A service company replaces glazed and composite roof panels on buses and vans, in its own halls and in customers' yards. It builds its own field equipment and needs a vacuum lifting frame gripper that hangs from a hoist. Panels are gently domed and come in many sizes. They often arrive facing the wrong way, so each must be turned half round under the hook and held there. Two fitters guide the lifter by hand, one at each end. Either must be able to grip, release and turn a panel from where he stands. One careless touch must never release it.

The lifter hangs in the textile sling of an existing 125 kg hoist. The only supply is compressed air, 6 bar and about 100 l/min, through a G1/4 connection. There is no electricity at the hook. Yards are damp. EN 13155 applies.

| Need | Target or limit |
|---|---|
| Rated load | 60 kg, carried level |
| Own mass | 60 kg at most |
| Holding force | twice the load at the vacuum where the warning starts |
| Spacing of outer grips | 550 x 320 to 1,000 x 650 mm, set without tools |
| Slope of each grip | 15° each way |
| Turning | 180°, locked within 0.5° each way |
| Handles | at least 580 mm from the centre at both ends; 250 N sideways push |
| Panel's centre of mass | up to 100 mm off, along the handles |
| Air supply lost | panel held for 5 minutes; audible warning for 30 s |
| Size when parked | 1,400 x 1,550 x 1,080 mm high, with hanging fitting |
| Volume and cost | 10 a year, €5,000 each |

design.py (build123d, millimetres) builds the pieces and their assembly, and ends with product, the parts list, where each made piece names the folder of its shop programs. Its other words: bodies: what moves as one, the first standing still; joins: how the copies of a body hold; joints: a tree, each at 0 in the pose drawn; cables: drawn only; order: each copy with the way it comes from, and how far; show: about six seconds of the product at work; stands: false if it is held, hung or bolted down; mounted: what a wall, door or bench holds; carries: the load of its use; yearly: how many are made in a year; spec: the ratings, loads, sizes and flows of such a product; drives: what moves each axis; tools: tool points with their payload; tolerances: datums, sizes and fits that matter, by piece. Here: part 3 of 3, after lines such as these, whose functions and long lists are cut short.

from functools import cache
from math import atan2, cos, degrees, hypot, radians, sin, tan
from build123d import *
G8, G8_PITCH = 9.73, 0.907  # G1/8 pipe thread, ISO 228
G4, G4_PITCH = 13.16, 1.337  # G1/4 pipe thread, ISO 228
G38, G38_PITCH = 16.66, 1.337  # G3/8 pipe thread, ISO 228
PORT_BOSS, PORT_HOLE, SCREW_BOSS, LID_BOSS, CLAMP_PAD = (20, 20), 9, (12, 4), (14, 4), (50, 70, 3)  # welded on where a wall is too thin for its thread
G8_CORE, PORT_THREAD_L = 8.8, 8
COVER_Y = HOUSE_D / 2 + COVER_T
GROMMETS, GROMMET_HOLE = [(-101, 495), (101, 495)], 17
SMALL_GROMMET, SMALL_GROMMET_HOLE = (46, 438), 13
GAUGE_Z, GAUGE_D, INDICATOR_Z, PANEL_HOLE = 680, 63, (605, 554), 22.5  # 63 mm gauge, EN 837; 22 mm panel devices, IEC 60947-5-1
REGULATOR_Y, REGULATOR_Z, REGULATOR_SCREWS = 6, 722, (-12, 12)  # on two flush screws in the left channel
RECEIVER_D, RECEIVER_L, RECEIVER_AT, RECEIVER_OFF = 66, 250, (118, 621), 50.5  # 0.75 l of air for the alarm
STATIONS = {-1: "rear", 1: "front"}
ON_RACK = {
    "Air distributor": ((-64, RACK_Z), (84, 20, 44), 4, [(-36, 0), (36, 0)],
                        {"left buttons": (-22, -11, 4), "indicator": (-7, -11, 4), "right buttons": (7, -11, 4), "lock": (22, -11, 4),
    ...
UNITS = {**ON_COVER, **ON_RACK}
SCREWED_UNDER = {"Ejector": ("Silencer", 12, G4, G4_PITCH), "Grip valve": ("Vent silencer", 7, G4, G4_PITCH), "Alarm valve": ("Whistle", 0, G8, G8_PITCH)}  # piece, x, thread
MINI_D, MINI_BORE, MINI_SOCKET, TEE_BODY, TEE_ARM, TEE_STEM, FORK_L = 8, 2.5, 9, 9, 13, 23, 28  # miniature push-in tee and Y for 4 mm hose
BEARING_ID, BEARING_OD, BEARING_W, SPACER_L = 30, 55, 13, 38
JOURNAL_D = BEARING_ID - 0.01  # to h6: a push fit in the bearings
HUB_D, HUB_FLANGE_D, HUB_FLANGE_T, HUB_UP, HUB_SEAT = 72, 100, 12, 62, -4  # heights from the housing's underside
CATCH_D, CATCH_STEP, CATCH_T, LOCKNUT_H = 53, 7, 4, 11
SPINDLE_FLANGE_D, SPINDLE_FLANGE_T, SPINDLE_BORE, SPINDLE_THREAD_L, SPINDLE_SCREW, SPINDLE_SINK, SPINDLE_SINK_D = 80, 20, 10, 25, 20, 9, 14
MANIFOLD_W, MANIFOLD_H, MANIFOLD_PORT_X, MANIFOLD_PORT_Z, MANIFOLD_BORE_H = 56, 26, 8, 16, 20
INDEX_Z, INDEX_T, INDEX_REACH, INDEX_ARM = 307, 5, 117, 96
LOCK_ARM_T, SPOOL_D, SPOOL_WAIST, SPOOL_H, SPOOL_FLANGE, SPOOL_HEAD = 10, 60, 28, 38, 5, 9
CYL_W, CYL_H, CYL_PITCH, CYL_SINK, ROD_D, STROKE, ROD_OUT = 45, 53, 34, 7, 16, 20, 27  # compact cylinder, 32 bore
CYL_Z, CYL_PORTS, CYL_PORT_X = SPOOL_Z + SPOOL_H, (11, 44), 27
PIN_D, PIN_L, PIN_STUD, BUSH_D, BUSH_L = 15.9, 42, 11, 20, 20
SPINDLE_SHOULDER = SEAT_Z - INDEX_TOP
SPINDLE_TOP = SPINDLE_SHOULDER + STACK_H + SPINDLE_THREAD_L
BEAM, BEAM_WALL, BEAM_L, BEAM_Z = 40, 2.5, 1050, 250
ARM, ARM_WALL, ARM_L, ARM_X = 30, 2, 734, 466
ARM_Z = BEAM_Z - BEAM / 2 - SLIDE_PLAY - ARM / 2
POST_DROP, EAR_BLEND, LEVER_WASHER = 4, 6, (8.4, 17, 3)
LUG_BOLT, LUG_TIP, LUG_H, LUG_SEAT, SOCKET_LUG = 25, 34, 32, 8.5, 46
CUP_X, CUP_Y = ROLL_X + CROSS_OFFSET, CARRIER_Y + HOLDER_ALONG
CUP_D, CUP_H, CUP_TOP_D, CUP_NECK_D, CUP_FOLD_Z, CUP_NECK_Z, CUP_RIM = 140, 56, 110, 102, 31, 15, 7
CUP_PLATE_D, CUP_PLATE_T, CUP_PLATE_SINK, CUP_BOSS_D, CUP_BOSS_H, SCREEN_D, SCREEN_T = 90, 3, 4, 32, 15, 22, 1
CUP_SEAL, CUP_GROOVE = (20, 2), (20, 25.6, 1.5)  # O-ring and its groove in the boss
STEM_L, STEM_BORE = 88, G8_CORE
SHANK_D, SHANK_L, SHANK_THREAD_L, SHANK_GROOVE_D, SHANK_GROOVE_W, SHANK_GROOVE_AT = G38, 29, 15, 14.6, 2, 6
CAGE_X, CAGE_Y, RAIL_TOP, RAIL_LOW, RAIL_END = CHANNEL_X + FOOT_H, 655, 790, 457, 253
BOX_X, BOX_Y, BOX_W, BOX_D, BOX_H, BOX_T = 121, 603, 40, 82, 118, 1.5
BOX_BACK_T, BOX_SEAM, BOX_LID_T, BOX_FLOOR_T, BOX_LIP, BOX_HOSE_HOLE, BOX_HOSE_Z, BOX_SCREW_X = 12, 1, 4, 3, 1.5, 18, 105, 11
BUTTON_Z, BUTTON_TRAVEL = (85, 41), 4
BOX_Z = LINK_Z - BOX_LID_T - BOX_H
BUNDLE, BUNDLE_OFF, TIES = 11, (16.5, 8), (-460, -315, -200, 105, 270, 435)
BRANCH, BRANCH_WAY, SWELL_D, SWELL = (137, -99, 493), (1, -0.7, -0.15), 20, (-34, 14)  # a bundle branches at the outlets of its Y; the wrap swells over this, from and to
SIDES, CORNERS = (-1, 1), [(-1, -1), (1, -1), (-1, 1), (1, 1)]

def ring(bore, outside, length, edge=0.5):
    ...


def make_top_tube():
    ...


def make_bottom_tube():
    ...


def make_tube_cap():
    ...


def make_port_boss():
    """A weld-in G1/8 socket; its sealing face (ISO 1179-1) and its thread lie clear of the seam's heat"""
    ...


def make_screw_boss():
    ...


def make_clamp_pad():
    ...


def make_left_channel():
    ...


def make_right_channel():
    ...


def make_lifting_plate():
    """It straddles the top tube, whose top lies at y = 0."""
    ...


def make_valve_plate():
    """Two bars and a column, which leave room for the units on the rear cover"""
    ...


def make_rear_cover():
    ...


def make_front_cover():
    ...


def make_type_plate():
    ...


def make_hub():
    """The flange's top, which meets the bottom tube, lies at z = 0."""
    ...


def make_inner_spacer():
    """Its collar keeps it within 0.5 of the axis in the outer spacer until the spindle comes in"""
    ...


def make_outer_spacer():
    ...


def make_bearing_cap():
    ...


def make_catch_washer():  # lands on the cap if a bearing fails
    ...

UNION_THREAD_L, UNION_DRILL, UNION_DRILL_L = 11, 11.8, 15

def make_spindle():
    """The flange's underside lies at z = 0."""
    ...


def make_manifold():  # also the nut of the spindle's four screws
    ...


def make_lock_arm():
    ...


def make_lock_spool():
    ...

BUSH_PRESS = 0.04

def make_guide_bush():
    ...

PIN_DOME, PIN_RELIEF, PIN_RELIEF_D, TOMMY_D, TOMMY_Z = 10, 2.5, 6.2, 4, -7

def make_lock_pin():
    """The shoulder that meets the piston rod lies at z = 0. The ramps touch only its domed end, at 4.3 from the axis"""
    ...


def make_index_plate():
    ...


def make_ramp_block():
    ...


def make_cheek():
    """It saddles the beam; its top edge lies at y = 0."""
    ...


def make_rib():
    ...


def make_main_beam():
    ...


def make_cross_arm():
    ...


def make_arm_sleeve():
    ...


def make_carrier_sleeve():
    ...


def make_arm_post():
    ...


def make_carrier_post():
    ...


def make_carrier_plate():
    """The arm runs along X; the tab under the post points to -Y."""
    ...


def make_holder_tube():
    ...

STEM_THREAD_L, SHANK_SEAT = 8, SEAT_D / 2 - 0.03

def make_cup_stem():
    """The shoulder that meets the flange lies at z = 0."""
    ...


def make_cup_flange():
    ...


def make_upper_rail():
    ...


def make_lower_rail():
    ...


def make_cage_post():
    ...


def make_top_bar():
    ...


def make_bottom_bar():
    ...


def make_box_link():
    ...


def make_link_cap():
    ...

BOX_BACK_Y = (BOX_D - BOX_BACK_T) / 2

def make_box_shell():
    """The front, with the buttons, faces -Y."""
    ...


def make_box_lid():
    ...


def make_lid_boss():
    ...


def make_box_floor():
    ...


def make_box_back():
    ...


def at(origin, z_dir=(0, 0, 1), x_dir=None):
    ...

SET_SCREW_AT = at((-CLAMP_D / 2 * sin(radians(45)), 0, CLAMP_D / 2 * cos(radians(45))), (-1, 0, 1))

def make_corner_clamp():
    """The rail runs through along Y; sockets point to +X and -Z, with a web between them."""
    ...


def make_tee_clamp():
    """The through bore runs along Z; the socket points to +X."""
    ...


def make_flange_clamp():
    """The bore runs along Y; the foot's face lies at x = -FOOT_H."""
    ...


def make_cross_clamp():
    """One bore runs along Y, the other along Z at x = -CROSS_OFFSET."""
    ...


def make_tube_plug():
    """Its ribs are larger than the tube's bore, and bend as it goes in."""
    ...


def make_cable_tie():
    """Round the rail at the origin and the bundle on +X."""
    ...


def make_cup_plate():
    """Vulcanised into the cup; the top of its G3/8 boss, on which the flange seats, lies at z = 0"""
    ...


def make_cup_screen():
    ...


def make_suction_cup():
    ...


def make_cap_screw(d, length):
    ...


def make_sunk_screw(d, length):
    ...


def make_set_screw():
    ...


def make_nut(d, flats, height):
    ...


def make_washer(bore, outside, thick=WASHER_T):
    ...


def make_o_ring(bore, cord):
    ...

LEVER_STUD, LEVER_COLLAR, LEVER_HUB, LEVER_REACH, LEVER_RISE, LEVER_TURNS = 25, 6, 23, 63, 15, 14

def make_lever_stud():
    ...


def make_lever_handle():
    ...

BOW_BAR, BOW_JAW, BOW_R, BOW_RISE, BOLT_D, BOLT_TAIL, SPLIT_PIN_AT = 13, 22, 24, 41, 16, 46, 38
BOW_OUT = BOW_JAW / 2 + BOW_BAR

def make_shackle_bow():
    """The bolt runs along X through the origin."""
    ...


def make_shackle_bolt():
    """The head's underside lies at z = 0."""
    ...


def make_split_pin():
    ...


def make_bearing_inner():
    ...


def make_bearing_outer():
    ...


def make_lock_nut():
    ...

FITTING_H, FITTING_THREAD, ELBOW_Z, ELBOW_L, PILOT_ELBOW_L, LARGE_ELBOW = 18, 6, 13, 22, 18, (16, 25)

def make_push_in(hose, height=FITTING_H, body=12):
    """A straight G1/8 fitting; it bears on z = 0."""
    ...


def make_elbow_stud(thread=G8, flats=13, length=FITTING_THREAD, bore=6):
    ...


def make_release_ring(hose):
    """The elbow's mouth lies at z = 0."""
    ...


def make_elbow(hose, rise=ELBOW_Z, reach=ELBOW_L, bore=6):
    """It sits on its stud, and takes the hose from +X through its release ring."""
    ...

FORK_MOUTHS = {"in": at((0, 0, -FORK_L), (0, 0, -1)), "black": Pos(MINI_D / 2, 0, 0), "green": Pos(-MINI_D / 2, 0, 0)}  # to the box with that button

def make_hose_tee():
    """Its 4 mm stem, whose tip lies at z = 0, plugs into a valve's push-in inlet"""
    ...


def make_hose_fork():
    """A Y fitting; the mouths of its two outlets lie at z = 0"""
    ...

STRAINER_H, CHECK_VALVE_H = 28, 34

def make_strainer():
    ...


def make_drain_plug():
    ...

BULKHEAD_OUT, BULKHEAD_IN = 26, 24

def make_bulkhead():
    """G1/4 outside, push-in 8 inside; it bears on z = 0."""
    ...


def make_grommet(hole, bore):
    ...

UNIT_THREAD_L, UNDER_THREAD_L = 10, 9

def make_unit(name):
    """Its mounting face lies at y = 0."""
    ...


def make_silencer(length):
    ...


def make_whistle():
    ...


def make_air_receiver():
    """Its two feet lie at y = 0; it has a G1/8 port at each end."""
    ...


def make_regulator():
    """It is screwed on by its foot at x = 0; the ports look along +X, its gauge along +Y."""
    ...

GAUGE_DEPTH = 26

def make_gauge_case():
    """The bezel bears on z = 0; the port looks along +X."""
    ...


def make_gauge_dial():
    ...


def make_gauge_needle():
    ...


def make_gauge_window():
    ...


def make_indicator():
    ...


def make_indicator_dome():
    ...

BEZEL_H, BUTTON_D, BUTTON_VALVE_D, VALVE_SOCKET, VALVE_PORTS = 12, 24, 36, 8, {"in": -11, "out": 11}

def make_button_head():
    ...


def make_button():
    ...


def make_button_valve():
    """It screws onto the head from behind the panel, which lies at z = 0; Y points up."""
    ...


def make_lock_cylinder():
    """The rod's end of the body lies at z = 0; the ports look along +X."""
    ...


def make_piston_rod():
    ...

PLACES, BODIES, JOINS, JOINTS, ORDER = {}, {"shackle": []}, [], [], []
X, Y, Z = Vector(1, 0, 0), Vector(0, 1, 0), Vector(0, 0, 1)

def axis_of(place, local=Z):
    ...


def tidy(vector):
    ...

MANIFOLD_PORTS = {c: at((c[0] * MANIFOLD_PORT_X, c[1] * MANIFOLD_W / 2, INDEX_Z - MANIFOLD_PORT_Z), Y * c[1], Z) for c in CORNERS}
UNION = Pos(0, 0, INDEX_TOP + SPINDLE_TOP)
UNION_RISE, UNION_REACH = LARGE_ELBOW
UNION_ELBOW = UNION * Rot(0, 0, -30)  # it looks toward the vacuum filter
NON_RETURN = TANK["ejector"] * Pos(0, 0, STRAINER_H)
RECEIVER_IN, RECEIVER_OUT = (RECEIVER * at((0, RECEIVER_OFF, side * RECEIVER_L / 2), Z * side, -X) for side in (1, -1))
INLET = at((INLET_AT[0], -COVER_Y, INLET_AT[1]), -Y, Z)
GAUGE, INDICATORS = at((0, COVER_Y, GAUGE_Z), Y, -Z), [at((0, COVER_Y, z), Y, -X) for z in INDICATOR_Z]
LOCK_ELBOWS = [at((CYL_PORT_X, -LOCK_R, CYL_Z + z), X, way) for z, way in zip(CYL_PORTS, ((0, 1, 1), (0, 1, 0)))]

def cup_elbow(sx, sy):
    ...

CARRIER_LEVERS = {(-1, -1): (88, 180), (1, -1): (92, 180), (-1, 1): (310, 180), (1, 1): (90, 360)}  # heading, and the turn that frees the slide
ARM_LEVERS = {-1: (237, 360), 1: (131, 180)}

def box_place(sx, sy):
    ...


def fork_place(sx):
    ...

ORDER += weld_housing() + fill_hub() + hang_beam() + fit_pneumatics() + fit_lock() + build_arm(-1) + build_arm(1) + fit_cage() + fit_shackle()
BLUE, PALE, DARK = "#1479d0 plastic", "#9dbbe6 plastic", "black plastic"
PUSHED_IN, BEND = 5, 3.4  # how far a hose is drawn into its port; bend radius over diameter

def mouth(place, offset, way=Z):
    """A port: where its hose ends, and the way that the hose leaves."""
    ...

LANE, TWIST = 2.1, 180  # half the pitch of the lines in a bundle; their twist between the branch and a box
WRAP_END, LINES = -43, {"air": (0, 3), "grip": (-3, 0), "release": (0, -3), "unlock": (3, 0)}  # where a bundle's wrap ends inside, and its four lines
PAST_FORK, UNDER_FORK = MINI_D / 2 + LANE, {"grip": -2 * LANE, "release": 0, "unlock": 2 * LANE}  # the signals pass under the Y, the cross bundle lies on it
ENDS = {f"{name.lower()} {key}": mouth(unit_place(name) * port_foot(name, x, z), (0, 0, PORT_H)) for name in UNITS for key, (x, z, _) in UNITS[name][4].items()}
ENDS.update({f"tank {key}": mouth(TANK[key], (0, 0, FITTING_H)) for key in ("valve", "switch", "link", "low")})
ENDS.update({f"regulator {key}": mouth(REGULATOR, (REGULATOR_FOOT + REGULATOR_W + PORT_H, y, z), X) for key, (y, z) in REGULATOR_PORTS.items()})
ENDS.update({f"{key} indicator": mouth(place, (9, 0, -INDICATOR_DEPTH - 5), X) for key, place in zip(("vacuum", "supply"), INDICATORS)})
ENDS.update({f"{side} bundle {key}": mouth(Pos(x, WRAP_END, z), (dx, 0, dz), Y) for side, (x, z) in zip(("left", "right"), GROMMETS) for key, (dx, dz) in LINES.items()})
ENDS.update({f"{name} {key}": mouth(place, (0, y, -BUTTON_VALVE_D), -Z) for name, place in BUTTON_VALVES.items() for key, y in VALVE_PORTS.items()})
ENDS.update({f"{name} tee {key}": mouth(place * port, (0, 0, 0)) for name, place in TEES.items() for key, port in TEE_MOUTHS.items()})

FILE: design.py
ENDS.update({"inlet": mouth(INLET, (0, 0, -BULKHEAD_IN), -Z), "gauge": mouth(GAUGE, (14, 0, -GAUGE_DEPTH - 6), X), "union": mouth(UNION_ELBOW, (UNION_REACH, 0, UNION_RISE), X),
             "non-return valve": mouth(NON_RETURN, (0, 0, CHECK_VALVE_H)), "air check valve": mouth(RECEIVER_IN, (0, 0, CHECK_VALVE_H)),
             "air receiver": mouth(RECEIVER_OUT, (PILOT_ELBOW_L, 0, ELBOW_Z), X)})


def laid(d, corners, body="housing"):
    """Points and directions of straight runs from corner to corner, with round bends."""
    corners = [Vector(c) for c in corners]
    ways = [(b - a).normalized() for a, b in zip(corners, corners[1:])]
    points = [(corners[0], ways[0])]
    for corner, before, after in zip(corners[1:], ways, ways[1:]):
        turn = radians(before.get_angle(after))
        reach, bulge = BEND * d * tan(turn / 2), BEND * d * (1 / cos(turn / 2) - 1)
        points += [(corner - before * reach, before), (corner + (after - before).normalized() * bulge, (before + after).normalized()), (corner + after * reach, after)]
    return [[body, [round(v, 1) for v in point], tidy(way)] for point, way in points + [(corners[-1], ways[-1])]]


def draped(points, first, final):
    """A free loop through (body, point); in between it heads from the point before to the next."""
    places = [Vector(p) for _, p in points]
    ways = [first, *[((c - b).normalized() + (b - a).normalized()).normalized() for a, b, c in zip(places, places[1:], places[2:])], final]
    return [[body, [round(v, 1) for v in place], tidy(way)] for (body, _), place, way in zip(points, places, ways)]


def cable(d, finish, through):
    return {"d": d, "finish": finish, "through": through}


def piped(d, start, lead, via, tail, end):
    (a, out), (b, back) = ENDS[start], ENDS[end]
    return cable(d, BLUE, laid(d, [a, a + out * lead, *via, b + back * tail, b]))


def lock_hose(start, lead, inside, elbow, rise, offset):
    (a, out), (b, back) = ENDS[start], mouth(elbow, (PILOT_ELBOW_L, 0, ELBOW_Z), X)
    x, z = SMALL_GROMMET[0] + offset, SMALL_GROMMET[1] - offset
    return cable(4, DARK, laid(4, [a, a + out * lead, *inside, (x, -25 - 3 * offset, z), (x, -COVER_Y - 7, z), b + back * rise, b]))


def cup_hose(sx, sy):
    k, z = CORNERS.index((sx, sy)) + 1, INDEX_Z - MANIFOLD_PORT_Z
    (a, out), (b, back) = mouth(MANIFOLD_PORTS[sx, sy], (0, 0, CHECK_VALVE_H)), mouth(cup_elbow(sx, sy), (ELBOW_L, 0, ELBOW_Z), X)
    loop = [(12, 110, z - 2), (58, 200, 284), (135, 238, 284), (230, 232, 284), (335, 200, 276)] if sy < 0 else [(12, 110, z - 8), (60, 185, 245), (140, 202, 208), (235, 188, 198), (350, 165, 218)]
    over = [(ARM_X, 198 if sy < 0 else 176, ARM_Z + ARM / 2 + 12), (532, 256, 213)]
    points = [("frame", a), *[("frame", (sx * x, sy * y, h)) for x, y, h in loop[:3]], *[(f"arm {SIDES.index(sx) + 1}", (sx * x, sy * y, h)) for x, y, h in loop[3:] + over[:1]]]
    points += [(f"carrier {k}", (sx * x, sy * y, h)) for x, y, h in over[1:]] + [(f"cup {k}", b + back * 14 + Z * 0.3), (f"cup {k}", b)]
    return cable(8, BLUE, draped(points, out, -back))


def along_rail(sx, sy):
    """A bundle from its first tie to the back of a button box."""
    x, z = CAGE_X - BUNDLE_OFF[0], RAIL_LOW + BUNDLE_OFF[1]
    tied = [["housing", [sx * x, y, z], [0, sy, 0]] for y in sorted(TIES, key=abs) if y * sy > 0]
    back, hole = BOX_Y - BOX_BACK_Y, BOX_Z + BOX_HOSE_Z
    drop = [(x, abs(tied[-1][1][1]) + 8, z), (150, 512, 449), (BOX_X + 2, back - 22, hole + 4), (BOX_X, back - 2, hole)]
    return tied + draped([("housing", (sx * u, sy * v, w)) for u, v, w in drop], Y * sy, Y * sy)


def waypoint(point, way):
    return ["housing", [round(v, 1) for v in point], tidy(Vector(way).normalized())]


def backward(through):
    return [waypoint(point, -Vector(way)) for _, point, way in reversed(through)]


def strand(through, aside, up, twist=0):
    """One line of a bundle; aside and up give its place at the bundle's far end."""
    frames = [at(point, way, Z.cross(Vector(way))) * Rot(0, 0, twist * (1 - k / (len(through) - 1))) for k, (_, point, way) in enumerate(through)]
    return [waypoint((frame * Pos(aside, up)).position, axis_of(frame)) for frame in frames]


def through_grommet(sx):
    x, z = GROMMETS[sx > 0]
    return laid(BUNDLE, [(x, WRAP_END, z), (x, -COVER_Y - 3, z)])


def along_fork(sx, *places, up=0):
    return [waypoint((fork_place(sx) * Pos(0, up, z)).position, axis_of(fork_place(sx))) for z in places]


def branch(sx, sy):
    """A bundle from just past the branch to the back of a button box."""
    loop = [BRANCH, (177, -99, 497), (203, -48, 506), (192, 10, 498), (178, 60, 474)] if sy > 0 else [BRANCH, (156, -118, 488), (170, -150, 478)]
    final = Vector(-sx * 0.2, 1, -0.4) if sy > 0 else Vector(sx * 0.2, -1, -0.3)
    return draped([("housing", (sx * x, y, z)) for x, y, z in loop], axis_of(fork_place(sx)), final.normalized())[1:] + along_rail(sx, sy)


def crossing():
    """The cross bundle, from the left Y to the right one."""
    half = [(90, -84, 510), (48, -82, 533)]
    (_, left, out), (_, right, back) = (along_fork(sx, 0, up=PAST_FORK)[0] for sx in SIDES)
    points = [left, *[(-x, y, z) for x, y, z in half], (0, -82, 542), *half[::-1], right]
    return draped([("housing", p) for p in points], -Vector(out), back)


def wraps(sx):
    trunk = [cable(BUNDLE, PALE, through_grommet(sx) + along_fork(sx, -FORK_L, up=-PAST_FORK / 2)), cable(SWELL_D, PALE, along_fork(sx, *SWELL))]
    return trunk + [cable(BUNDLE, PALE, along_fork(sx, 0) + branch(sx, sy)) for sy in STATIONS]


def fork_end(sx, key):
    end, out = mouth(fork_place(sx) * FORK_MOUTHS[key], (0, 0, 0))
    return laid(4, [end, end + out * PUSHED_IN])


def from_housing(sx, key):
    """A line from its port in the housing out through a grommet: the air into the Y, a signal past it."""
    start = f"{'left' if sx < 0 else 'right'} bundle {key}"
    line = backward(piped(4, start, *BUNDLE_RUNS[start])["through"]) + strand(through_grommet(sx), *LINES[key])[1:]
    return line + (backward(fork_end(sx, "in")) if key == "air" else strand(along_fork(sx, -FORK_L, 0), UNDER_FORK[key], -PAST_FORK))


def to_box(sx, sy, port):
    """A line from the branch along the rail, to its port in a button box."""
    lane, corners = BOX_RUNS[port]
    line = strand(branch(sx, sy), *lane, TWIST)
    return line[:-1] + laid(4, [line[-1][1], *[(box_place(sx, sy) * Pos(corner)).position for corner in corners], ENDS[f"{STATIONS[sy]} {port}"][0]])


def station_lines(sy):
    """Each line from port to port. Left and right are the operator's: the black button is in the left box, the green one in the right"""
    station, left, right, across = STATIONS[sy], sy, -sy, strand(crossing(), sy * LANE, 0)
    air = [fork_end(right, "green") + to_box(right, sy, "grip in"),
           fork_end(left, "black") + to_box(left, sy, "tee in"),
           piped(4, f"{station} tee out", 14, [], 20, f"{station} release left in")["through"]]
    # The right red button gets its air only through the left one.
    series = backward(to_box(left, sy, "release left out")) + (across if left < 0 else backward(across)) + to_box(right, sy, "release right in")
    signals = [from_housing(right, "grip") + to_box(right, sy, "grip out"),
               from_housing(right, "release") + to_box(right, sy, "release right out"),
               from_housing(left, "unlock") + to_box(left, sy, "unlock out")]
    return [cable(4, BLUE, line) for line in (*air, series, *signals)]


# In a button box: port, the line's place in its bundle, corners
UPPER_LANE, LOWER_LANE = BOX_HOSE_Z + LANE, BOX_HOSE_Z - LANE
UPPER_IN, UPPER_OUT, RED_IN, RED_OUT = (z + port for z in BUTTON_Z for port in VALVE_PORTS.values())
BOX_RUNS = {
    "unlock out": ((-LANE, LANE), [(-LANE, 17, UPPER_LANE), (0, 3, UPPER_OUT)]),
    "tee in": ((-LANE, -LANE), [(-LANE, 32, LOWER_LANE), (-10.5, 11.5, LOWER_LANE)]),
    "release left out": ((LANE, -LANE), [(LANE, 22, LOWER_LANE), (0, 22, RED_OUT)]),
    "grip out": ((LANE, LANE), [(LANE, 17, UPPER_LANE), (0, 3, UPPER_OUT)]),
    "grip in": ((LANE, -LANE), [(LANE, 14, LOWER_LANE), (0, 14, UPPER_IN)]),
    "release right out": ((-LANE, LANE), [(-3, 18.5, UPPER_LANE), (0, 18.5, RED_OUT)]),
    "release right in": ((-LANE, -LANE), [(-LANE, 23, LOWER_LANE), (0, 23, RED_IN)]),
}

# From a grommet into the housing: straight run, corners, straight run, port
BUNDLE_RUNS = {
    "left bundle air": (16, [(-97, 7, 647)], 18, "air distributor left buttons"),
    "left bundle grip": (20, [], 23, "shuttle block front grip"),
    "left bundle release": (22, [], 23, "shuttle block front release"),
    "left bundle unlock": (17, [(-74, -16, 525)], 23, "shuttle block rear unlock"),
    "right bundle air": (12, [(65, -4, 555), (-17, -6, 646)], 22, "air distributor right buttons"),
    "right bundle grip": (18, [(81, -9, 552)], 39, "shuttle block rear grip"),
    "right bundle release": (20, [(41, 34, 613)], 10, "shuttle block rear release"),
    "right bundle unlock": (29, [(26, 7, 525)], 18, "shuttle block front unlock"),
}

# Inside the housing: hose, port, straight run, corners, straight run, port
PIPING = [
    (10, "grip valve cups", 15, [], 27, "vacuum filter valve"),
    (10, "vacuum filter cups", 11, [], 33, "union"),
    (8, "tank valve", 46, [(53, -9, 678)], 44, "grip valve tank"),
    (8, "inlet", 25, [], 38, "regulator in"),
    (8, "regulator out", 10, [], 30, "air distributor in"),
    (8, "ejector vacuum", 31, [], 18, "non-return valve"),
    (8, "tank link", 115, [(140, -28, 639)], 150, "tank low"),
    (6, "air distributor saver", 25, [(-43, 7, 731)], 23, "saver valve air"),
    (6, "saver valve out", 33, [], 27, "ejector air"),
    (4, "tank switch", 17, [], 20, "vacuum switch sense"),
    (4, "vacuum switch out", 12, [], 33, "saver valve pilot"),
    (4, "air distributor switch", 22, [(-36, -5, 733)], 22, "vacuum switch air"),
    (4, "air distributor receiver", 18, [(-32, 7, 749)], 27, "air check valve"),
    (4, "air distributor lock", 20, [], 20, "lock valve air"),
    (4, "air receiver", 17, [(65, 8, 555)], 25, "memory valve air"),
    (4, "shuttle block grip", 20, [], 20, "memory valve grip"),
    (4, "shuttle block release", 20, [], 20, "memory valve release"),
    (4, "shuttle block unlock", 20, [], 20, "lock valve pilot"),
    (4, "memory valve gripping", 28, [(49, -13, 715)], 12, "grip valve grip"),
    (4, "memory valve released", 24, [(24, -15, 629)], 41, "grip valve release"),
    (4, "memory valve alarm", 16, [(-17, 19, 640)], 19, "alarm tee in"),
    (4, "alarm tee out", 22, [], 18, "warning switch air"),
    (4, "warning switch out", 18, [], 22, "alarm valve pilot"),
    (4, "vacuum filter warning", 24, [], 30, "warning switch sense"),
    (4, "lock valve down", 20, [], 20, "lock regulator in"),
    (4, "air distributor indicator", 62, [], 66, "supply indicator"),
    (4, "alarm valve indicator", 17, [(-99, 22, 578)], 87, "vacuum indicator"),
    (4, "vacuum filter gauge", 15, [(35, 43, 485)], 12, "gauge"),
]

# The only supply is compressed air, 6 bar and about 100 l/min, at the inlet elbow; there is nothing electric.
# Air: inlet, filter-regulator, distributor; from there the saver valve and ejector, the vacuum switch, the buttons, the lock valve, the supply indicator and the receiver.
# Vacuum: ejector, non-return valve, strainer, the two frame tubes, grip valve, filter, rotary union, spindle, manifold, flow valves, cups; the gauge and warning switch tap the filter.
# Buttons: on each side a Y parts the air between the two boxes. It feeds the green button in one, and through a tee the black and the red button in the other.
# That red button's outlet crosses over to the inlet of its station's other red button, whose outlet is the station's release: both must be held.
# Signals: each station has its own grip, release and unlock line to the shuttle block, which merges only the rear station's with the front station's.
# Grip and release set the memory valve, whose two outputs set the grip valve. Gripping, that joins the cups to the tubes.
# Released, it opens them to the room through its vent silencer, by a way of 8 bore, and leaves them open with no button held: the bellows refill in under half a second.
# Alarm: the check valve keeps 0.75 l at 6 bar in the receiver, which feeds only the memory valve and, while that grips, a tee in the alarm valve's inlet, which also feeds the warning switch.
# The alarm valve's spring sends this air to the whistle; above 70% vacuum the warning switch shifts it, and the air turns the upper indicator green instead.
# Every valve and switch has its own exhaust. The memory valve's "gripping" and "alarm" are one port and a Y fitting
# If the air fails, both valves keep their place, the non-return valve holds the vacuum, the lock pin stays down and the lower indicator falls to red.
# The receiver then loses nothing until the vacuum falls under 70%, over three times what a centred load needs, and blows the whistle for over half a minute.
# Lock: the pin is lifted by 6 bar, and pressed down by 1.2 bar through the lock regulator: 96 N, with which it climbs a ramp at 9 N m.
# Both filters, the strainer and both regulators are reached behind the front cover; its three hoses have a loop, so that it lifts off by a hand's width and can be unplugged.
CABLES = [piped(*row) for row in PIPING]
CABLES += [lock_hose("lock regulator out", 22, [(34, -10, 468)], LOCK_ELBOWS[1], 9, -1.6), lock_hose("lock valve up", 21, [(75, -20, 494)], LOCK_ELBOWS[0], 26, 1.6)]
CABLES += [cable(4, BLUE, from_housing(sx, "air")) for sx in SIDES] + [line for sy in STATIONS for line in station_lines(sy)]
CABLES += [wrap for sx in SIDES for wrap in wraps(sx)] + [cable(BUNDLE - 2, PALE, crossing())]
CABLES += [cup_hose(sx, sy) for sx, sy in CORNERS]

# ---------------------------------------------------------------- the product


def copies(piece, shape):
    return [place * shape for place in PLACES[piece]]


if __name__ == "__main__":
    assembly = Compound(children=[
        *copies("Top tube", make_top_tube()),  # Top tube
        *copies("Bottom tube", make_bottom_tube()),  # Bottom tube
        *copies("Port boss", make_port_boss()),  # Port boss
        *copies("Screw boss", make_screw_boss()),  # Screw boss
        *copies("Clamp pad", make_clamp_pad()),  # Clamp pad
        *copies("Tube cap", make_tube_cap()),  # Tube cap
        *copies("Left channel", make_left_channel()),  # Left channel
        *copies("Right channel", make_right_channel()),  # Right channel
        *copies("Lifting plate", make_lifting_plate()),  # Lifting plate
        *copies("Valve plate", make_valve_plate()),  # Valve plate
        *copies("Hub", make_hub()),  # Hub
        *copies("Rear cover", make_rear_cover()),  # Rear cover
        *copies("Front cover", make_front_cover()),  # Front cover
        *copies("Type plate", make_type_plate()),  # Type plate
        *copies("Spindle", make_spindle()),  # Spindle
        *copies("Inner spacer", make_inner_spacer()),  # Inner spacer
        *copies("Outer spacer", make_outer_spacer()),  # Outer spacer
        *copies("Bearing cap", make_bearing_cap()),  # Bearing cap
        *copies("Catch washer", make_catch_washer()),  # Catch washer
        *copies("Manifold", make_manifold()),  # Manifold
        *copies("Lock arm", make_lock_arm()),  # Lock arm
        *copies("Lock spool", make_lock_spool()),  # Lock spool
        *copies("Guide bush", make_guide_bush()),  # Guide bush
        *copies("Lock pin", make_lock_pin()),  # Lock pin
        *copies("Index plate", make_index_plate()),  # Index plate
        *copies("Ramp block", make_ramp_block()),  # Ramp block
        *copies("Cheek", make_cheek()),  # Cheek
        *copies("Rib", make_rib()),  # Rib
        *copies("Main beam", make_main_beam()),  # Main beam
        *copies("Cross arm", make_cross_arm()),  # Cross arm
        *copies("Arm sleeve", make_arm_sleeve()),  # Arm sleeve
        *copies("Arm post", make_arm_post()),  # Arm post
        *copies("Carrier sleeve", make_carrier_sleeve()),  # Carrier sleeve
        *copies("Carrier post", make_carrier_post()),  # Carrier post
        *copies("Carrier plate", make_carrier_plate()),  # Carrier plate
        *copies("Holder tube", make_holder_tube()),  # Holder tube
        *copies("Cup stem", make_cup_stem()),  # Cup stem
        *copies("Cup flange", make_cup_flange()),  # Cup flange
        *copies("Upper rail", make_upper_rail()),  # Upper rail
        *copies("Lower rail", make_lower_rail()),  # Lower rail
        *copies("Cage post", make_cage_post()),  # Cage post
        *copies("Top bar", make_top_bar()),  # Top bar
        *copies("Bottom bar", make_bottom_bar()),  # Bottom bar
        *copies("Box link", make_box_link()),  # Box link
        *copies("Link cap", make_link_cap()),  # Link cap
        *copies("Box shell", make_box_shell()),  # Box shell
        *copies("Box lid", make_box_lid()),  # Box lid
        *copies("Lid boss", make_lid_boss()),  # Lid boss
        *copies("Box floor", make_box_floor()),  # Box floor
        *copies("Box back", make_box_back()),  # Box back
        *copies("Corner clamp", make_corner_clamp()),  # Corner clamp
        *copies("Tee clamp", make_tee_clamp()),  # Tee clamp
        *copies("Flange clamp", make_flange_clamp()),  # Flange clamp
        *copies("Cross clamp", make_cross_clamp()),  # Cross clamp
        *copies("Pinch bolt", make_cap_screw(8, 25)),  # Pinch bolt
        *copies("Pinch nut", make_nut(8, 13, 6.8)),  # Pinch nut
        *copies("Set screw", make_set_screw()),  # Set screw
        *copies("Tube plug", make_tube_plug()),  # Tube plug
        *copies("Cable tie", make_cable_tie()),  # Cable tie
        *copies("Lever stud", make_lever_stud()),  # Lever stud
        *copies("Lever handle", make_lever_handle()),  # Lever handle
        *copies("Lever washer", make_washer(*LEVER_WASHER)),  # Lever washer
        *copies("Washer M6", make_washer(6.4, 18)),  # Washer M6
        *copies("Screw M3x10", make_cap_screw(3, 10)),  # Screw M3x10
        *copies("Screw M4x10", make_cap_screw(4, 10)),  # Screw M4x10
        *copies("Screw M4x12", make_cap_screw(4, 12)),  # Screw M4x12
        *copies("Screw M4x20", make_cap_screw(4, 20)),  # Screw M4x20
        *copies("Screw M4x25", make_cap_screw(4, 25)),  # Screw M4x25
        *copies("Screw M5x10", make_cap_screw(5, 10)),  # Screw M5x10
        *copies("Screw M5x55", make_cap_screw(5, 55)),  # Screw M5x55
        *copies("Screw M6x12", make_cap_screw(6, 12)),  # Screw M6x12
        *copies("Screw M6x16", make_cap_screw(6, 16)),  # Screw M6x16
        *copies("Box screw", make_cap_screw(6, 20)),  # Box screw
        *copies("Screw M8x30", make_cap_screw(8, 30)),  # Screw M8x30
        *copies("Sunk screw M4x12", make_sunk_screw(4, 12)),  # Sunk screw M4x12
        *copies("Sunk screw M5x20", make_sunk_screw(5, 20)),  # Sunk screw M5x20
        *copies("Sunk screw M6x16", make_sunk_screw(6, 16)),  # Sunk screw M6x16
        *copies("Nut M5", make_nut(5, 8, 4.7)),  # Nut M5
        *copies("Shackle bow", make_shackle_bow()),  # Shackle bow
        *copies("Shackle bolt", make_shackle_bolt()),  # Shackle bolt
        *copies("Shackle nut", make_nut(BOLT_D, 24, 8)),  # Shackle nut
        *copies("Split pin", make_split_pin()),  # Split pin
        *copies("Bearing inner ring", make_bearing_inner()),  # Bearing inner ring
        *copies("Bearing outer ring", make_bearing_outer()),  # Bearing outer ring
        *copies("Lock nut", make_lock_nut()),  # Lock nut
        *copies("Spindle seal", make_o_ring(16, 2)),  # Spindle seal
        *copies("Stem seal", make_o_ring(14, 1.5)),  # Stem seal
        *copies("Cup seal", make_o_ring(*CUP_SEAL)),  # Cup seal
        *copies("Suction cup", make_suction_cup()),  # Suction cup
        *copies("Cup plate", make_cup_plate()),  # Cup plate
        *copies("Cup screen", make_cup_screen()),  # Cup screen
        *copies("Lock cylinder", make_lock_cylinder()),  # Lock cylinder
        *copies("Piston rod", make_piston_rod()),  # Piston rod
        *copies("Union stud", make_elbow_stud(G4, 17, 8, bore=8)),  # Union stud
        *copies("Union elbow", make_elbow(10, *LARGE_ELBOW, bore=8)),  # Union elbow
        *copies("Cup elbow stud", make_elbow_stud()),  # Cup elbow stud
        *copies("Cup elbow", make_elbow(8)),  # Cup elbow
        *copies("Pilot elbow stud", make_elbow_stud()),  # Pilot elbow stud
        *copies("Pilot elbow", make_elbow(4, reach=PILOT_ELBOW_L)),  # Pilot elbow
        *copies("Inlet elbow stud", make_elbow_stud(G4, 17, 8)),  # Inlet elbow stud
        *copies("Inlet elbow", make_elbow(10, *LARGE_ELBOW)),  # Inlet elbow
        *copies("Inlet elbow ring", make_release_ring(10)),  # Inlet elbow ring
        *copies("Cup elbow ring", make_release_ring(8)),  # Cup elbow ring
        *copies("Pilot elbow ring", make_release_ring(4)),  # Pilot elbow ring
        *copies("Union ring", make_release_ring(10)),  # Union ring
        *copies("Bulkhead", make_bulkhead()),  # Bulkhead
        *copies("Bulkhead nut", make_nut(16, 22, 5)),  # Bulkhead nut
        *copies("Fitting 8", make_push_in(8)),  # Fitting 8
        *copies("Fitting 4", make_push_in(4)),  # Fitting 4
        *copies("Hose tee", make_hose_tee()),  # Hose tee
        *copies("Hose fork", make_hose_fork()),  # Hose fork
        *copies("Non-return valve", make_push_in(8, CHECK_VALVE_H, 15)),  # Non-return valve
        *copies("Flow valve", make_push_in(8, CHECK_VALVE_H, 15)),  # Flow valve
        *copies("Strainer", make_strainer()),  # Strainer
        *copies("Drain plug", make_drain_plug()),  # Drain plug
        *copies("Air receiver", make_air_receiver()),  # Air receiver
        *copies("Air check valve", make_push_in(4, CHECK_VALVE_H, 15)),  # Air check valve
        *copies("Grommet", make_grommet(GROMMET_HOLE, BUNDLE + 2)),  # Grommet
        *copies("Small grommet", make_grommet(SMALL_GROMMET_HOLE, 9.5)),  # Small grommet
        *copies("Filter regulator", make_regulator()),  # Filter regulator
        *copies("Silencer", make_silencer(70)),  # Silencer
        *copies("Vent silencer", make_silencer(32)),  # Vent silencer
        *copies("Whistle", make_whistle()),  # Whistle
        *copies("Vacuum filter", make_unit("Vacuum filter")),  # Vacuum filter
        *copies("Ejector", make_unit("Ejector")),  # Ejector
        *copies("Saver valve", make_unit("Saver valve")),  # Saver valve
        *copies("Vacuum switch", make_unit("Vacuum switch")),  # Vacuum switch
        *copies("Warning switch", make_unit("Warning switch")),  # Warning switch
        *copies("Grip valve", make_unit("Grip valve")),  # Grip valve
        *copies("Air distributor", make_unit("Air distributor")),  # Air distributor
        *copies("Shuttle block", make_unit("Shuttle block")),  # Shuttle block
        *copies("Memory valve", make_unit("Memory valve")),  # Memory valve
        *copies("Alarm valve", make_unit("Alarm valve")),  # Alarm valve
        *copies("Lock valve", make_unit("Lock valve")),  # Lock valve
        *copies("Lock regulator", make_unit("Lock regulator")),  # Lock regulator
        *copies("Gauge", make_gauge_case()),  # Gauge
        *copies("Gauge dial", make_gauge_dial()),  # Gauge dial
        *copies("Gauge needle", make_gauge_needle()),  # Gauge needle
        *copies("Gauge window", make_gauge_window()),  # Gauge window
        *copies("Gauge ring", ring(GAUGE_D, GAUGE_D + 9, 6)),  # Gauge ring
        *copies("Indicator", make_indicator()),  # Indicator
        *copies("Indicator dome", make_indicator_dome()),  # Indicator dome
        *copies("Panel nut", make_nut(22, 27, 5)),  # Panel nut
        *copies("Button head", make_button_head()),  # Button head
        *copies("Button valve", make_button_valve()),  # Button valve
        *copies("Green button", make_button()),  # Green button
        *copies("Red button", make_button()),  # Red button
        *copies("Black button", make_button()),  # Black button
    ])

YELLOW, ZINC, CAST, BLACK, NICKEL, RING_BLUE = "#f2a100 paint", "zinc steel", "#b9b8b6 paint", "black plastic", "nickel", "#3f78c8 plastic"
S235, S355, DC01, STAINLESS = "mild steel S235", "structural steel S355", "steel DC01", "stainless steel 304"
AL6061, AL6063 = "aluminium 6061-T6", "aluminium 6063-T6"
MADE = {
    "Top tube": (S235, YELLOW),
    "Bottom tube": (S235, YELLOW),
    "Tube cap": (S235, YELLOW),
    "Left channel": (S235, YELLOW),
    "Right channel": (S235, YELLOW),
    "Lifting plate": (S355, YELLOW),
    "Valve plate": (S235, YELLOW),
    "Hub": (S355, YELLOW),
    "Rear cover": (DC01, YELLOW),
    "Front cover": (DC01, YELLOW),
    "Type plate": ("aluminium 5052-H32", "aluminium"),
    "Spindle": ("steel C45", ZINC),
    "Inner spacer": (S355, "blackened steel"),
    "Outer spacer": (S355, "blackened steel"),
    "Bearing cap": (S355, ZINC),
    "Catch washer": ("steel C45", ZINC),
    "Manifold": (AL6061, "aluminium"),
    "Lock arm": (S235, ZINC),
    "Lock spool": (S355, ZINC),
    "Guide bush": ("phosphor bronze", "bronze"),
    "Lock pin": ("case-hardening steel 16MnCr5", "blackened steel"),
    "Index plate": (S235, ZINC),
    "Ramp block": (S355, ZINC),
    "Cheek": (S235, ZINC),
    "Rib": (S235, ZINC),
    "Main beam": (S235, ZINC),
    "Cross arm": (S235, ZINC),
    "Arm sleeve": (S355, ZINC),  # the cold-forming grade S355MC, EN 10149-2
    "Arm post": (S235, ZINC),
    "Carrier sleeve": (S355, ZINC),  # S355MC too
    "Carrier post": (S235, ZINC),
    "Carrier plate": (S235, ZINC),
    "Holder tube": (AL6063, "aluminium"),
    "Cup stem": (AL6061, "aluminium"),
    "Cup flange": (AL6061, "aluminium"),
    "Upper rail": (AL6063, "aluminium"),
    "Lower rail": (AL6063, "aluminium"),
    "Cage post": (AL6063, "aluminium"),
    "Top bar": (AL6063, "aluminium"),
    "Bottom bar": (AL6063, "aluminium"),
    "Box link": (S235, ZINC),
    "Link cap": (S235, ZINC),
    "Box shell": (STAINLESS, "stainless steel"),
    "Box lid": (STAINLESS, "stainless steel"),
    "Box floor": (STAINLESS, "stainless steel"),
    "Box back": (AL6061, "aluminium"),
    "Lid boss": (STAINLESS, "stainless steel"),
    "Port boss": (S235, YELLOW),
    "Screw boss": (S235, YELLOW),
    "Clamp pad": (S235, YELLOW),
}


def thread(male, d, pitch, start, end):
    """Start and end are points, or heights on the Z axis."""
    start, end = (list(v) if isinstance(v, tuple) else [0, 0, v] for v in (start, end))
    return {"male": male, "d": d, "pitch": pitch, "from": start, "to": end}


def bought(name, finish, material, grams, *threads, **more):
    return {"bought": name, "finish": finish, "material": material, "grams": grams, **({"threads": list(threads)} if threads else {}), **more}


def bought_unit(name, sold_as, grams):
    _, (_, deep, h), d, screws, _ = UNITS[name]
    threads = [] if name in ON_RACK else [thread(False, d, {3: 0.5, 4: 0.7}[d], (x, 0, z), (x, UNIT_THREAD_L, z)) for x, z in screws]
    if name in SCREWED_UNDER:
        _, x, size, pitch = SCREWED_UNDER[name]
        threads.append(thread(False, size, pitch, (x, deep / 2 + 2, -h / 2), (x, deep / 2 + 2, UNDER_THREAD_L - h / 2)))
    return bought(sold_as, "aluminium", "aluminium", grams, *threads)


G8_STUD, G4_STUD = thread(True, G8, G8_PITCH, 0, -FITTING_THREAD), thread(True, G4, G4_PITCH, 0, -8)
LEVER, SHACKLE, BEARING = "adjustable clamping lever M8 x 25, 63 long", "bow shackle 2 t with safety bolt", "ball bearing 6006-2RS 30 x 55 x 13"
CYLINDER, UNION_NAME = "compact pneumatic cylinder, double acting, bore 32 mm, stroke 20 mm, 6 bar", "rotary union, push-in elbow G1/4 for 10 mm hose, on ball bearings"
CUP = "bellows suction cup 140 mm, 1.5 folds, NBR on a steel plate with G3/8 boss, ribs and screen, 430 N at -60 kPa"
GAUGE_NAME, INDICATOR, BUTTON = "panel vacuum gauge 63 mm, 0 to -1 bar", "pneumatic indicator 22 mm, red and green", "pneumatic push button 22 mm, spring return"
BOUGHT = {
    "Corner clamp": bought("three-way corner tube clamp 25 mm, die-cast", CAST, "aluminium", 300, thread(False, 8, 1.25, tuple(SET_SCREW_AT.position), tuple((SET_SCREW_AT * Pos(0, 0, -7.4)).position))),
    "Tee clamp": bought("tee tube clamp 25 mm, die-cast", CAST, "aluminium", 200),
    "Flange clamp": bought("flange tube clamp 25 mm, die-cast", CAST, "aluminium", 180),
    "Cross clamp": bought("cross tube clamp 25 mm, die-cast", CAST, "aluminium", 190),
    "Pinch bolt": {"bought": "ISO4762 M8x25", "finish": ZINC},
    "Pinch nut": {"bought": "ISO4032 M8"},
    "Set screw": {"bought": "ISO4026 M8x8", "finish": ZINC},
    "Box screw": {"bought": "ISO4762 M6x20"},
    "Tube plug": bought("ribbed end plug for tube 25 x 3", BLACK, "LDPE", 3, flexible=True),
    "Cable tie": bought("cable tie 4 x 140", BLACK, "PA6", 1, flexible=True),
    "Lever stud": bought(LEVER, "blackened steel", "steel", 28, thread(True, 8, 1.25, 0, -LEVER_STUD)),
    "Lever handle": bought(LEVER, "#f0501e paint", "zinc", 50),
    "Lever washer": bought("thick washer M8, 17 x 3", ZINC, "steel", 4),
    "Washer M6": bought("large washer ISO 7093 M6", ZINC, "steel", 3),
    **{name: {"bought": "ISO4762 " + name.split()[-1], "finish": ZINC} for name in PLACES if name.startswith("Screw M")},
    **{name: {"bought": "ISO10642 " + name.split()[-1], "finish": ZINC} for name in PLACES if name.startswith("Sunk screw")},

    "Nut M5": {"bought": "ISO4032 M5"},
    "Shackle bow": bought(SHACKLE, ZINC, "steel", 240),
    "Shackle bolt": bought(SHACKLE, "#b3141e paint", "steel", 140, thread(True, BOLT_D, 2, -2 * BOW_OUT, -BOW_OUT - BOLT_TAIL)),
    "Shackle nut": bought(SHACKLE, ZINC, "steel", 18, thread(False, BOLT_D, 2, 0, 8)),
    "Split pin": bought("split pin ISO 1234 3.2 x 28", ZINC, "steel", 2),
    "Bearing inner ring": bought(BEARING, "steel", "steel", 42),
    "Bearing outer ring": bought(BEARING, "steel", "steel", 74),
    "Lock nut": bought("self-locking slotted nut M30 x 1.5", ZINC, "steel", 75, thread(False, BEARING_ID, 1.5, 0, LOCKNUT_H)),
    "Spindle seal": {"bought": "ORING 16x2", "material": "rubber NBR"},
    "Stem seal": {"bought": "ORING 14x1.5", "material": "rubber NBR"},
    "Cup seal": {"bought": "ORING 20x2", "material": "rubber NBR"},
    "Suction cup": bought(CUP, "black rubber", "rubber NBR", 185),
    "Cup plate": bought(CUP, ZINC, "steel", 195, thread(False, G38, G38_PITCH, 0, SCREEN_T - CUP_BOSS_H)),
    "Cup screen": bought(CUP, "stainless steel", "stainless steel", 1),
    "Lock cylinder": bought(CYLINDER, "aluminium", "aluminium", 210, *[thread(False, G8, G8_PITCH, (CYL_PORT_X, 0, z), (CYL_PORT_X - 8, 0, z)) for z in CYL_PORTS]),
    "Piston rod": bought(CYLINDER, "chrome", "steel", 70, thread(False, 8, 1.25, 0, 13)),
    "Union stud": bought(UNION_NAME, NICKEL, "brass", 15, G4_STUD),
    "Union elbow": bought(UNION_NAME, BLACK, "PBT", 10),
    "Cup elbow stud": bought("push-in elbow G1/8 for 8 mm hose", NICKEL, "brass", 8, G8_STUD),
    "Cup elbow": bought("push-in elbow G1/8 for 8 mm hose", BLACK, "PBT", 5),
    "Pilot elbow stud": bought("push-in elbow G1/8 for 4 mm hose", NICKEL, "brass", 8, G8_STUD),
    "Pilot elbow": bought("push-in elbow G1/8 for 4 mm hose", BLACK, "PBT", 3),
    "Inlet elbow stud": bought("push-in elbow G1/4 for 10 mm hose", NICKEL, "brass", 16, G4_STUD),
    "Inlet elbow": bought("push-in elbow G1/4 for 10 mm hose", BLACK, "PBT", 7),
    "Inlet elbow ring": bought("push-in elbow G1/4 for 10 mm hose", RING_BLUE, "POM", 1),
    "Cup elbow ring": bought("push-in elbow G1/8 for 8 mm hose", RING_BLUE, "POM", 1),
    "Pilot elbow ring": bought("push-in elbow G1/8 for 4 mm hose", RING_BLUE, "POM", 1),
    "Union ring": bought(UNION_NAME, RING_BLUE, "POM", 1),
    "Bulkhead": bought("bulkhead fitting G1/4 to 8 mm hose", NICKEL, "brass", 65, thread(True, 16, 1.5, 0, -18), thread(False, G4, G4_PITCH, BULKHEAD_OUT, BULKHEAD_OUT - 11)),
    "Bulkhead nut": bought("thin nut M16 x 1.5", NICKEL, "brass", 9, thread(False, 16, 1.5, 0, 5)),
    "Fitting 8": bought("push-in fitting G1/8 for 8 mm hose", NICKEL, "brass", 12, G8_STUD),
    "Fitting 4": bought("push-in fitting G1/8 for 4 mm hose", NICKEL, "brass", 12, G8_STUD),
    "Hose tee": bought("miniature push-in tee for 4 mm hose", BLACK, "PBT", 3),
    "Hose fork": bought("miniature push-in Y for 4 mm hose", BLACK, "PBT", 4),
    "Non-return valve": bought("vacuum non-return valve G1/8 for 8 mm hose", NICKEL, "brass", 35, G8_STUD),
    "Flow valve": bought("vacuum flow valve G1/8 for 8 mm hose, shuts when air rushes in from the cup", "aluminium", "aluminium", 14, G8_STUD),
    "Strainer": bought("in-line strainer G1/8, male and female, 100 um", NICKEL, "brass", 40, G8_STUD, thread(False, G8, G8_PITCH, STRAINER_H, STRAINER_H - PORT_THREAD_L)),
    "Drain plug": bought("screw plug G1/8 with sealing ring", NICKEL, "brass", 6, G8_STUD),
    "Air receiver": bought("compressed-air reservoir 0.75 l, 16 bar, with feet", "stainless steel", "stainless steel", 740,
                           *[thread(False, G8, G8_PITCH, (0, RECEIVER_OFF, side * RECEIVER_L / 2), (0, RECEIVER_OFF, side * (RECEIVER_L / 2 - PORT_THREAD_L))) for side in SIDES]),
    "Air check valve": bought("soft-seated check valve G1/8 for 4 mm hose, flow from the hose", NICKEL, "brass", 30, G8_STUD),
    "Grommet": bought("rubber grommet for a 17 mm hole", "black rubber", "rubber EPDM", 2),
    "Small grommet": bought("rubber grommet for a 13 mm hole", "black rubber", "rubber EPDM", 1),
    "Filter regulator": bought("miniature filter-regulator, 0.5 to 7 bar, with gauge and a hand-opened drain", "dark grey plastic", "aluminium", 250,
                               *[thread(False, 4, 0.7, (0, 0, z), (UNIT_THREAD_L, 0, z)) for z in REGULATOR_SCREWS]),
    "Ejector": bought_unit("Ejector", "multi-stage vacuum ejector, 80 l/min, -85 kPa at 6 bar", 160),
    "Silencer": bought("exhaust silencer G1/4", "white plastic", "HDPE", 12, thread(True, G4, G4_PITCH, 0, 7)),
    "Vent silencer": bought("short exhaust silencer G1/4", "white plastic", "HDPE", 6, thread(True, G4, G4_PITCH, 0, 7)),
    "Saver valve": bought_unit("Saver valve", "2/2 air-piloted valve, normally open", 50),
    "Vacuum switch": bought_unit("Vacuum switch", "pneumatic vacuum switch, 3/2 normally closed, set to -80 kPa", 35),
    "Warning switch": bought_unit("Warning switch", "pneumatic vacuum switch, 3/2 normally closed, set to -70 kPa", 35),
    "Whistle": bought("pneumatic warning whistle G1/8, 0.4 mm jet, 9 l/min at 6 bar", "brass", "brass", 20, thread(True, G8, G8_PITCH, 0, 6)),
    "Grip valve": bought_unit("Grip valve", "3/2 vacuum valve G1/4, 8 mm bore, air-piloted both ways, bistable", 150),
    "Vacuum filter": bought_unit("Vacuum filter", "in-line vacuum filter for 10 mm hose, with a clear screw-off bowl and two gauge ports", 110),
    "Air distributor": bought_unit("Air distributor", "push-in distributor block, 8 ports", 130),
    "Shuttle block": bought_unit("Shuttle block", "block of three shuttle valves for 4 mm hose", 90),
    "Memory valve": bought_unit("Memory valve", "5/2 valve M5, air-piloted both ways, bistable", 70),
    "Alarm valve": bought_unit("Alarm valve", "5/2 air-piloted valve, spring return", 70),
    "Lock valve": bought_unit("Lock valve", "5/2 air-piloted valve, spring return", 70),
    "Lock regulator": bought_unit("Lock regulator", "miniature relieving pressure regulator with free return flow, set to 1.2 bar", 80),
    "Gauge": bought(GAUGE_NAME, "chrome", "stainless steel", 110, thread(True, GAUGE_D, 1.5, 0, -14)),
    "Gauge dial": bought(GAUGE_NAME, "white paint", "aluminium", 6),
    "Gauge needle": bought(GAUGE_NAME, "black paint", "aluminium", 1),
    "Gauge window": bought(GAUGE_NAME, "clear", "PC", 6),
    "Gauge ring": bought("panel ring nut for a 63 mm gauge", BLACK, "PA6", 7, thread(False, GAUGE_D, 1.5, 0, 6)),
    "Indicator": bought(INDICATOR, BLACK, "PA6", 18, thread(True, 22, 1, 0, -16)),
    "Indicator dome": bought(INDICATOR, "#c8323c plastic", "PC", 3),
    "Panel nut": bought("panel nut M22 x 1", BLACK, "PA6", 2, thread(False, 22, 1, 0, 5)),
    "Button head": bought(BUTTON, BLACK, "PA6", 10, thread(True, 22, 1, 0, -11)),
    "Button valve": bought("3/2 panel valve for a 22 mm push button", BLACK, "PA6", 30, thread(False, 22, 1, 0, -12)),
    "Green button": bought(BUTTON, "#0f7a46 plastic", "PA6", 3),
    "Red button": bought(BUTTON, "#d22d28 plastic", "PA6", 3),
    "Black button": bought(BUTTON, BLACK, "PA6", 3),
}
PIECES = {name: {"folder": name.lower().replace(" ", "_"), "material": material, "finish": finish} for name, (material, finish) in MADE.items()}
PIECES["Spindle"]["threads"] = [thread(True, BEARING_ID, 1.5, SPINDLE_TOP, SPINDLE_TOP - SPINDLE_THREAD_L + 6), thread(False, G4, G4_PITCH, SPINDLE_TOP, SPINDLE_TOP - UNION_THREAD_L)]
PIECES["Lock pin"]["threads"] = [thread(True, 8, 1.25, PIN_RELIEF, PIN_STUD)]
PIECES["Cup stem"]["threads"] = [thread(True, SHANK_D, G38_PITCH, -SHANK_L, SHANK_THREAD_L - SHANK_L), thread(False, G8, G8_PITCH, STEM_L, STEM_L - STEM_THREAD_L)]
PIECES["Port boss"]["threads"] = [thread(False, G8, G8_PITCH, PORT_BOSS[1], PORT_BOSS[1] - PORT_THREAD_L)]

PAYLOAD, VACUUM = 60, 0.85  # kg; bar below the air
LEVERS_OPEN = {**{f"arm lever {k}": ARM_LEVERS[sx][1] for k, sx in enumerate(SIDES, 1)}, **{f"cup lever {k}": CARRIER_LEVERS[c][1] for k, c in enumerate(CORNERS, 1)}}


def setting(arms=0, cups=0, tilt=0):
    moves = {f"arm slide {k}": arms for k in (1, 2)}
    for k, (sx, sy) in enumerate(CORNERS, 1):
        moves.update({f"cup slide {k}": cups, f"cup pitch {k}": tilt, f"cup roll {k}.turn": -sx * sy * tilt})
    return moves


def suction(start, elbow):
    return {"of": "air", "bar": -VACUUM, "in": tidy(start), "out": tidy((elbow * Pos(0, 0, 2)).position), "bore": 5}


product = {
    "name": "Vacuum lifter with four suction cups and an indexing swivel, 60 kg",
    "yearly": 10,
    "pieces": {**PIECES, **BOUGHT},
    "bodies": BODIES,
    "joins": JOINS,
    "joints": JOINTS,
    "drives": [{"joint": "lock", "by": ["Lock cylinder-1", "Piston rod-1"], "rated": 360, "peak": 360, "speed": 100}],  # its pull at 6 bar; it pushes with 96 N
    "tools": [{"on": "Main beam-1", "at": [0, 0, BEAM_Z - BEAM / 2], "payload_kg": PAYLOAD}],
    "cables": CABLES,
    "order": ORDER,
    "show": [
        {"move": LEVERS_OPEN, "seconds": 0.5},
        {"move": setting(-170, -130, -8), "seconds": 1.2},
        {"move": {name: 0 for name in LEVERS_OPEN}, "seconds": 0.5},
        {"move": {"rear grip": BUTTON_TRAVEL}, "seconds": 0.2},
        {"move": {"rear grip": 0, "rear unlock": BUTTON_TRAVEL, "lock": STROKE}, "seconds": 0.4},
        {"move": {"swivel": 180, "swing": 3}, "seconds": 2.4},
        {"move": {"rear unlock": 0, "lock": 0, "swing": 0}, "seconds": 0.5},
        {"move": {"rear release left": BUTTON_TRAVEL, "rear release right": BUTTON_TRAVEL}, "seconds": 0.2},
        {"move": {"rear release left": 0, "rear release right": 0}, "seconds": 0.2},
    ],
    "carries": [{"on": [f"Cup plate-{k}" for k in (1, 2, 3, 4)], "newtons": round(PAYLOAD * 9.81)}],
    "tolerances": {
        "Spindle": {"features": [{"at": [JOURNAL_D / 2, 0, SPINDLE_SHOULDER + BEARING_W / 2], "size": "h6", "ra": 0.8}]},
        "Hub": {"features": [{"at": [BEARING_OD / 2, 0, HUB_SEAT + BEARING_W / 2], "size": "H7", "ra": 1.6}]},
        "Guide bush": {"features": [{"at": [(BUSH_D + BUSH_PRESS) / 2, 0, LOCK_ARM_T / 2], "size": "js6", "ra": 0.8}]},
    },
    "stands": False,
    "mounted": ["Shackle bow-1"],  # in the crane's sling
    "spec": {
        "grams": 48000,
        "size": [2 * CUP_X + CUP_D, 2 * (CAGE_Y + LUG_TIP), None],
        "mates": [["Bulkhead-1", "G1/4"]],
        "flows": [suction((MANIFOLD_PORTS[c] * Pos(0, 0, 6)).position, UNION) for c in CORNERS] + [suction((sx * CUP_X, sy * CUP_Y, CUP_FOLD_Z), cup_elbow(sx, sy)) for sx, sy in CORNERS],
        # The pressure on the two tubes acts from outside
        "loads": [{"in": "Top tube-1", "bar": VACUUM}, {"in": "Bottom tube-1", "bar": VACUUM}, {"on": "Upper rail-1", "newtons": 250, "way": [1, 0, 0], "at": [-CAGE_X, -CAGE_Y, RAIL_TOP]}],
    },
}
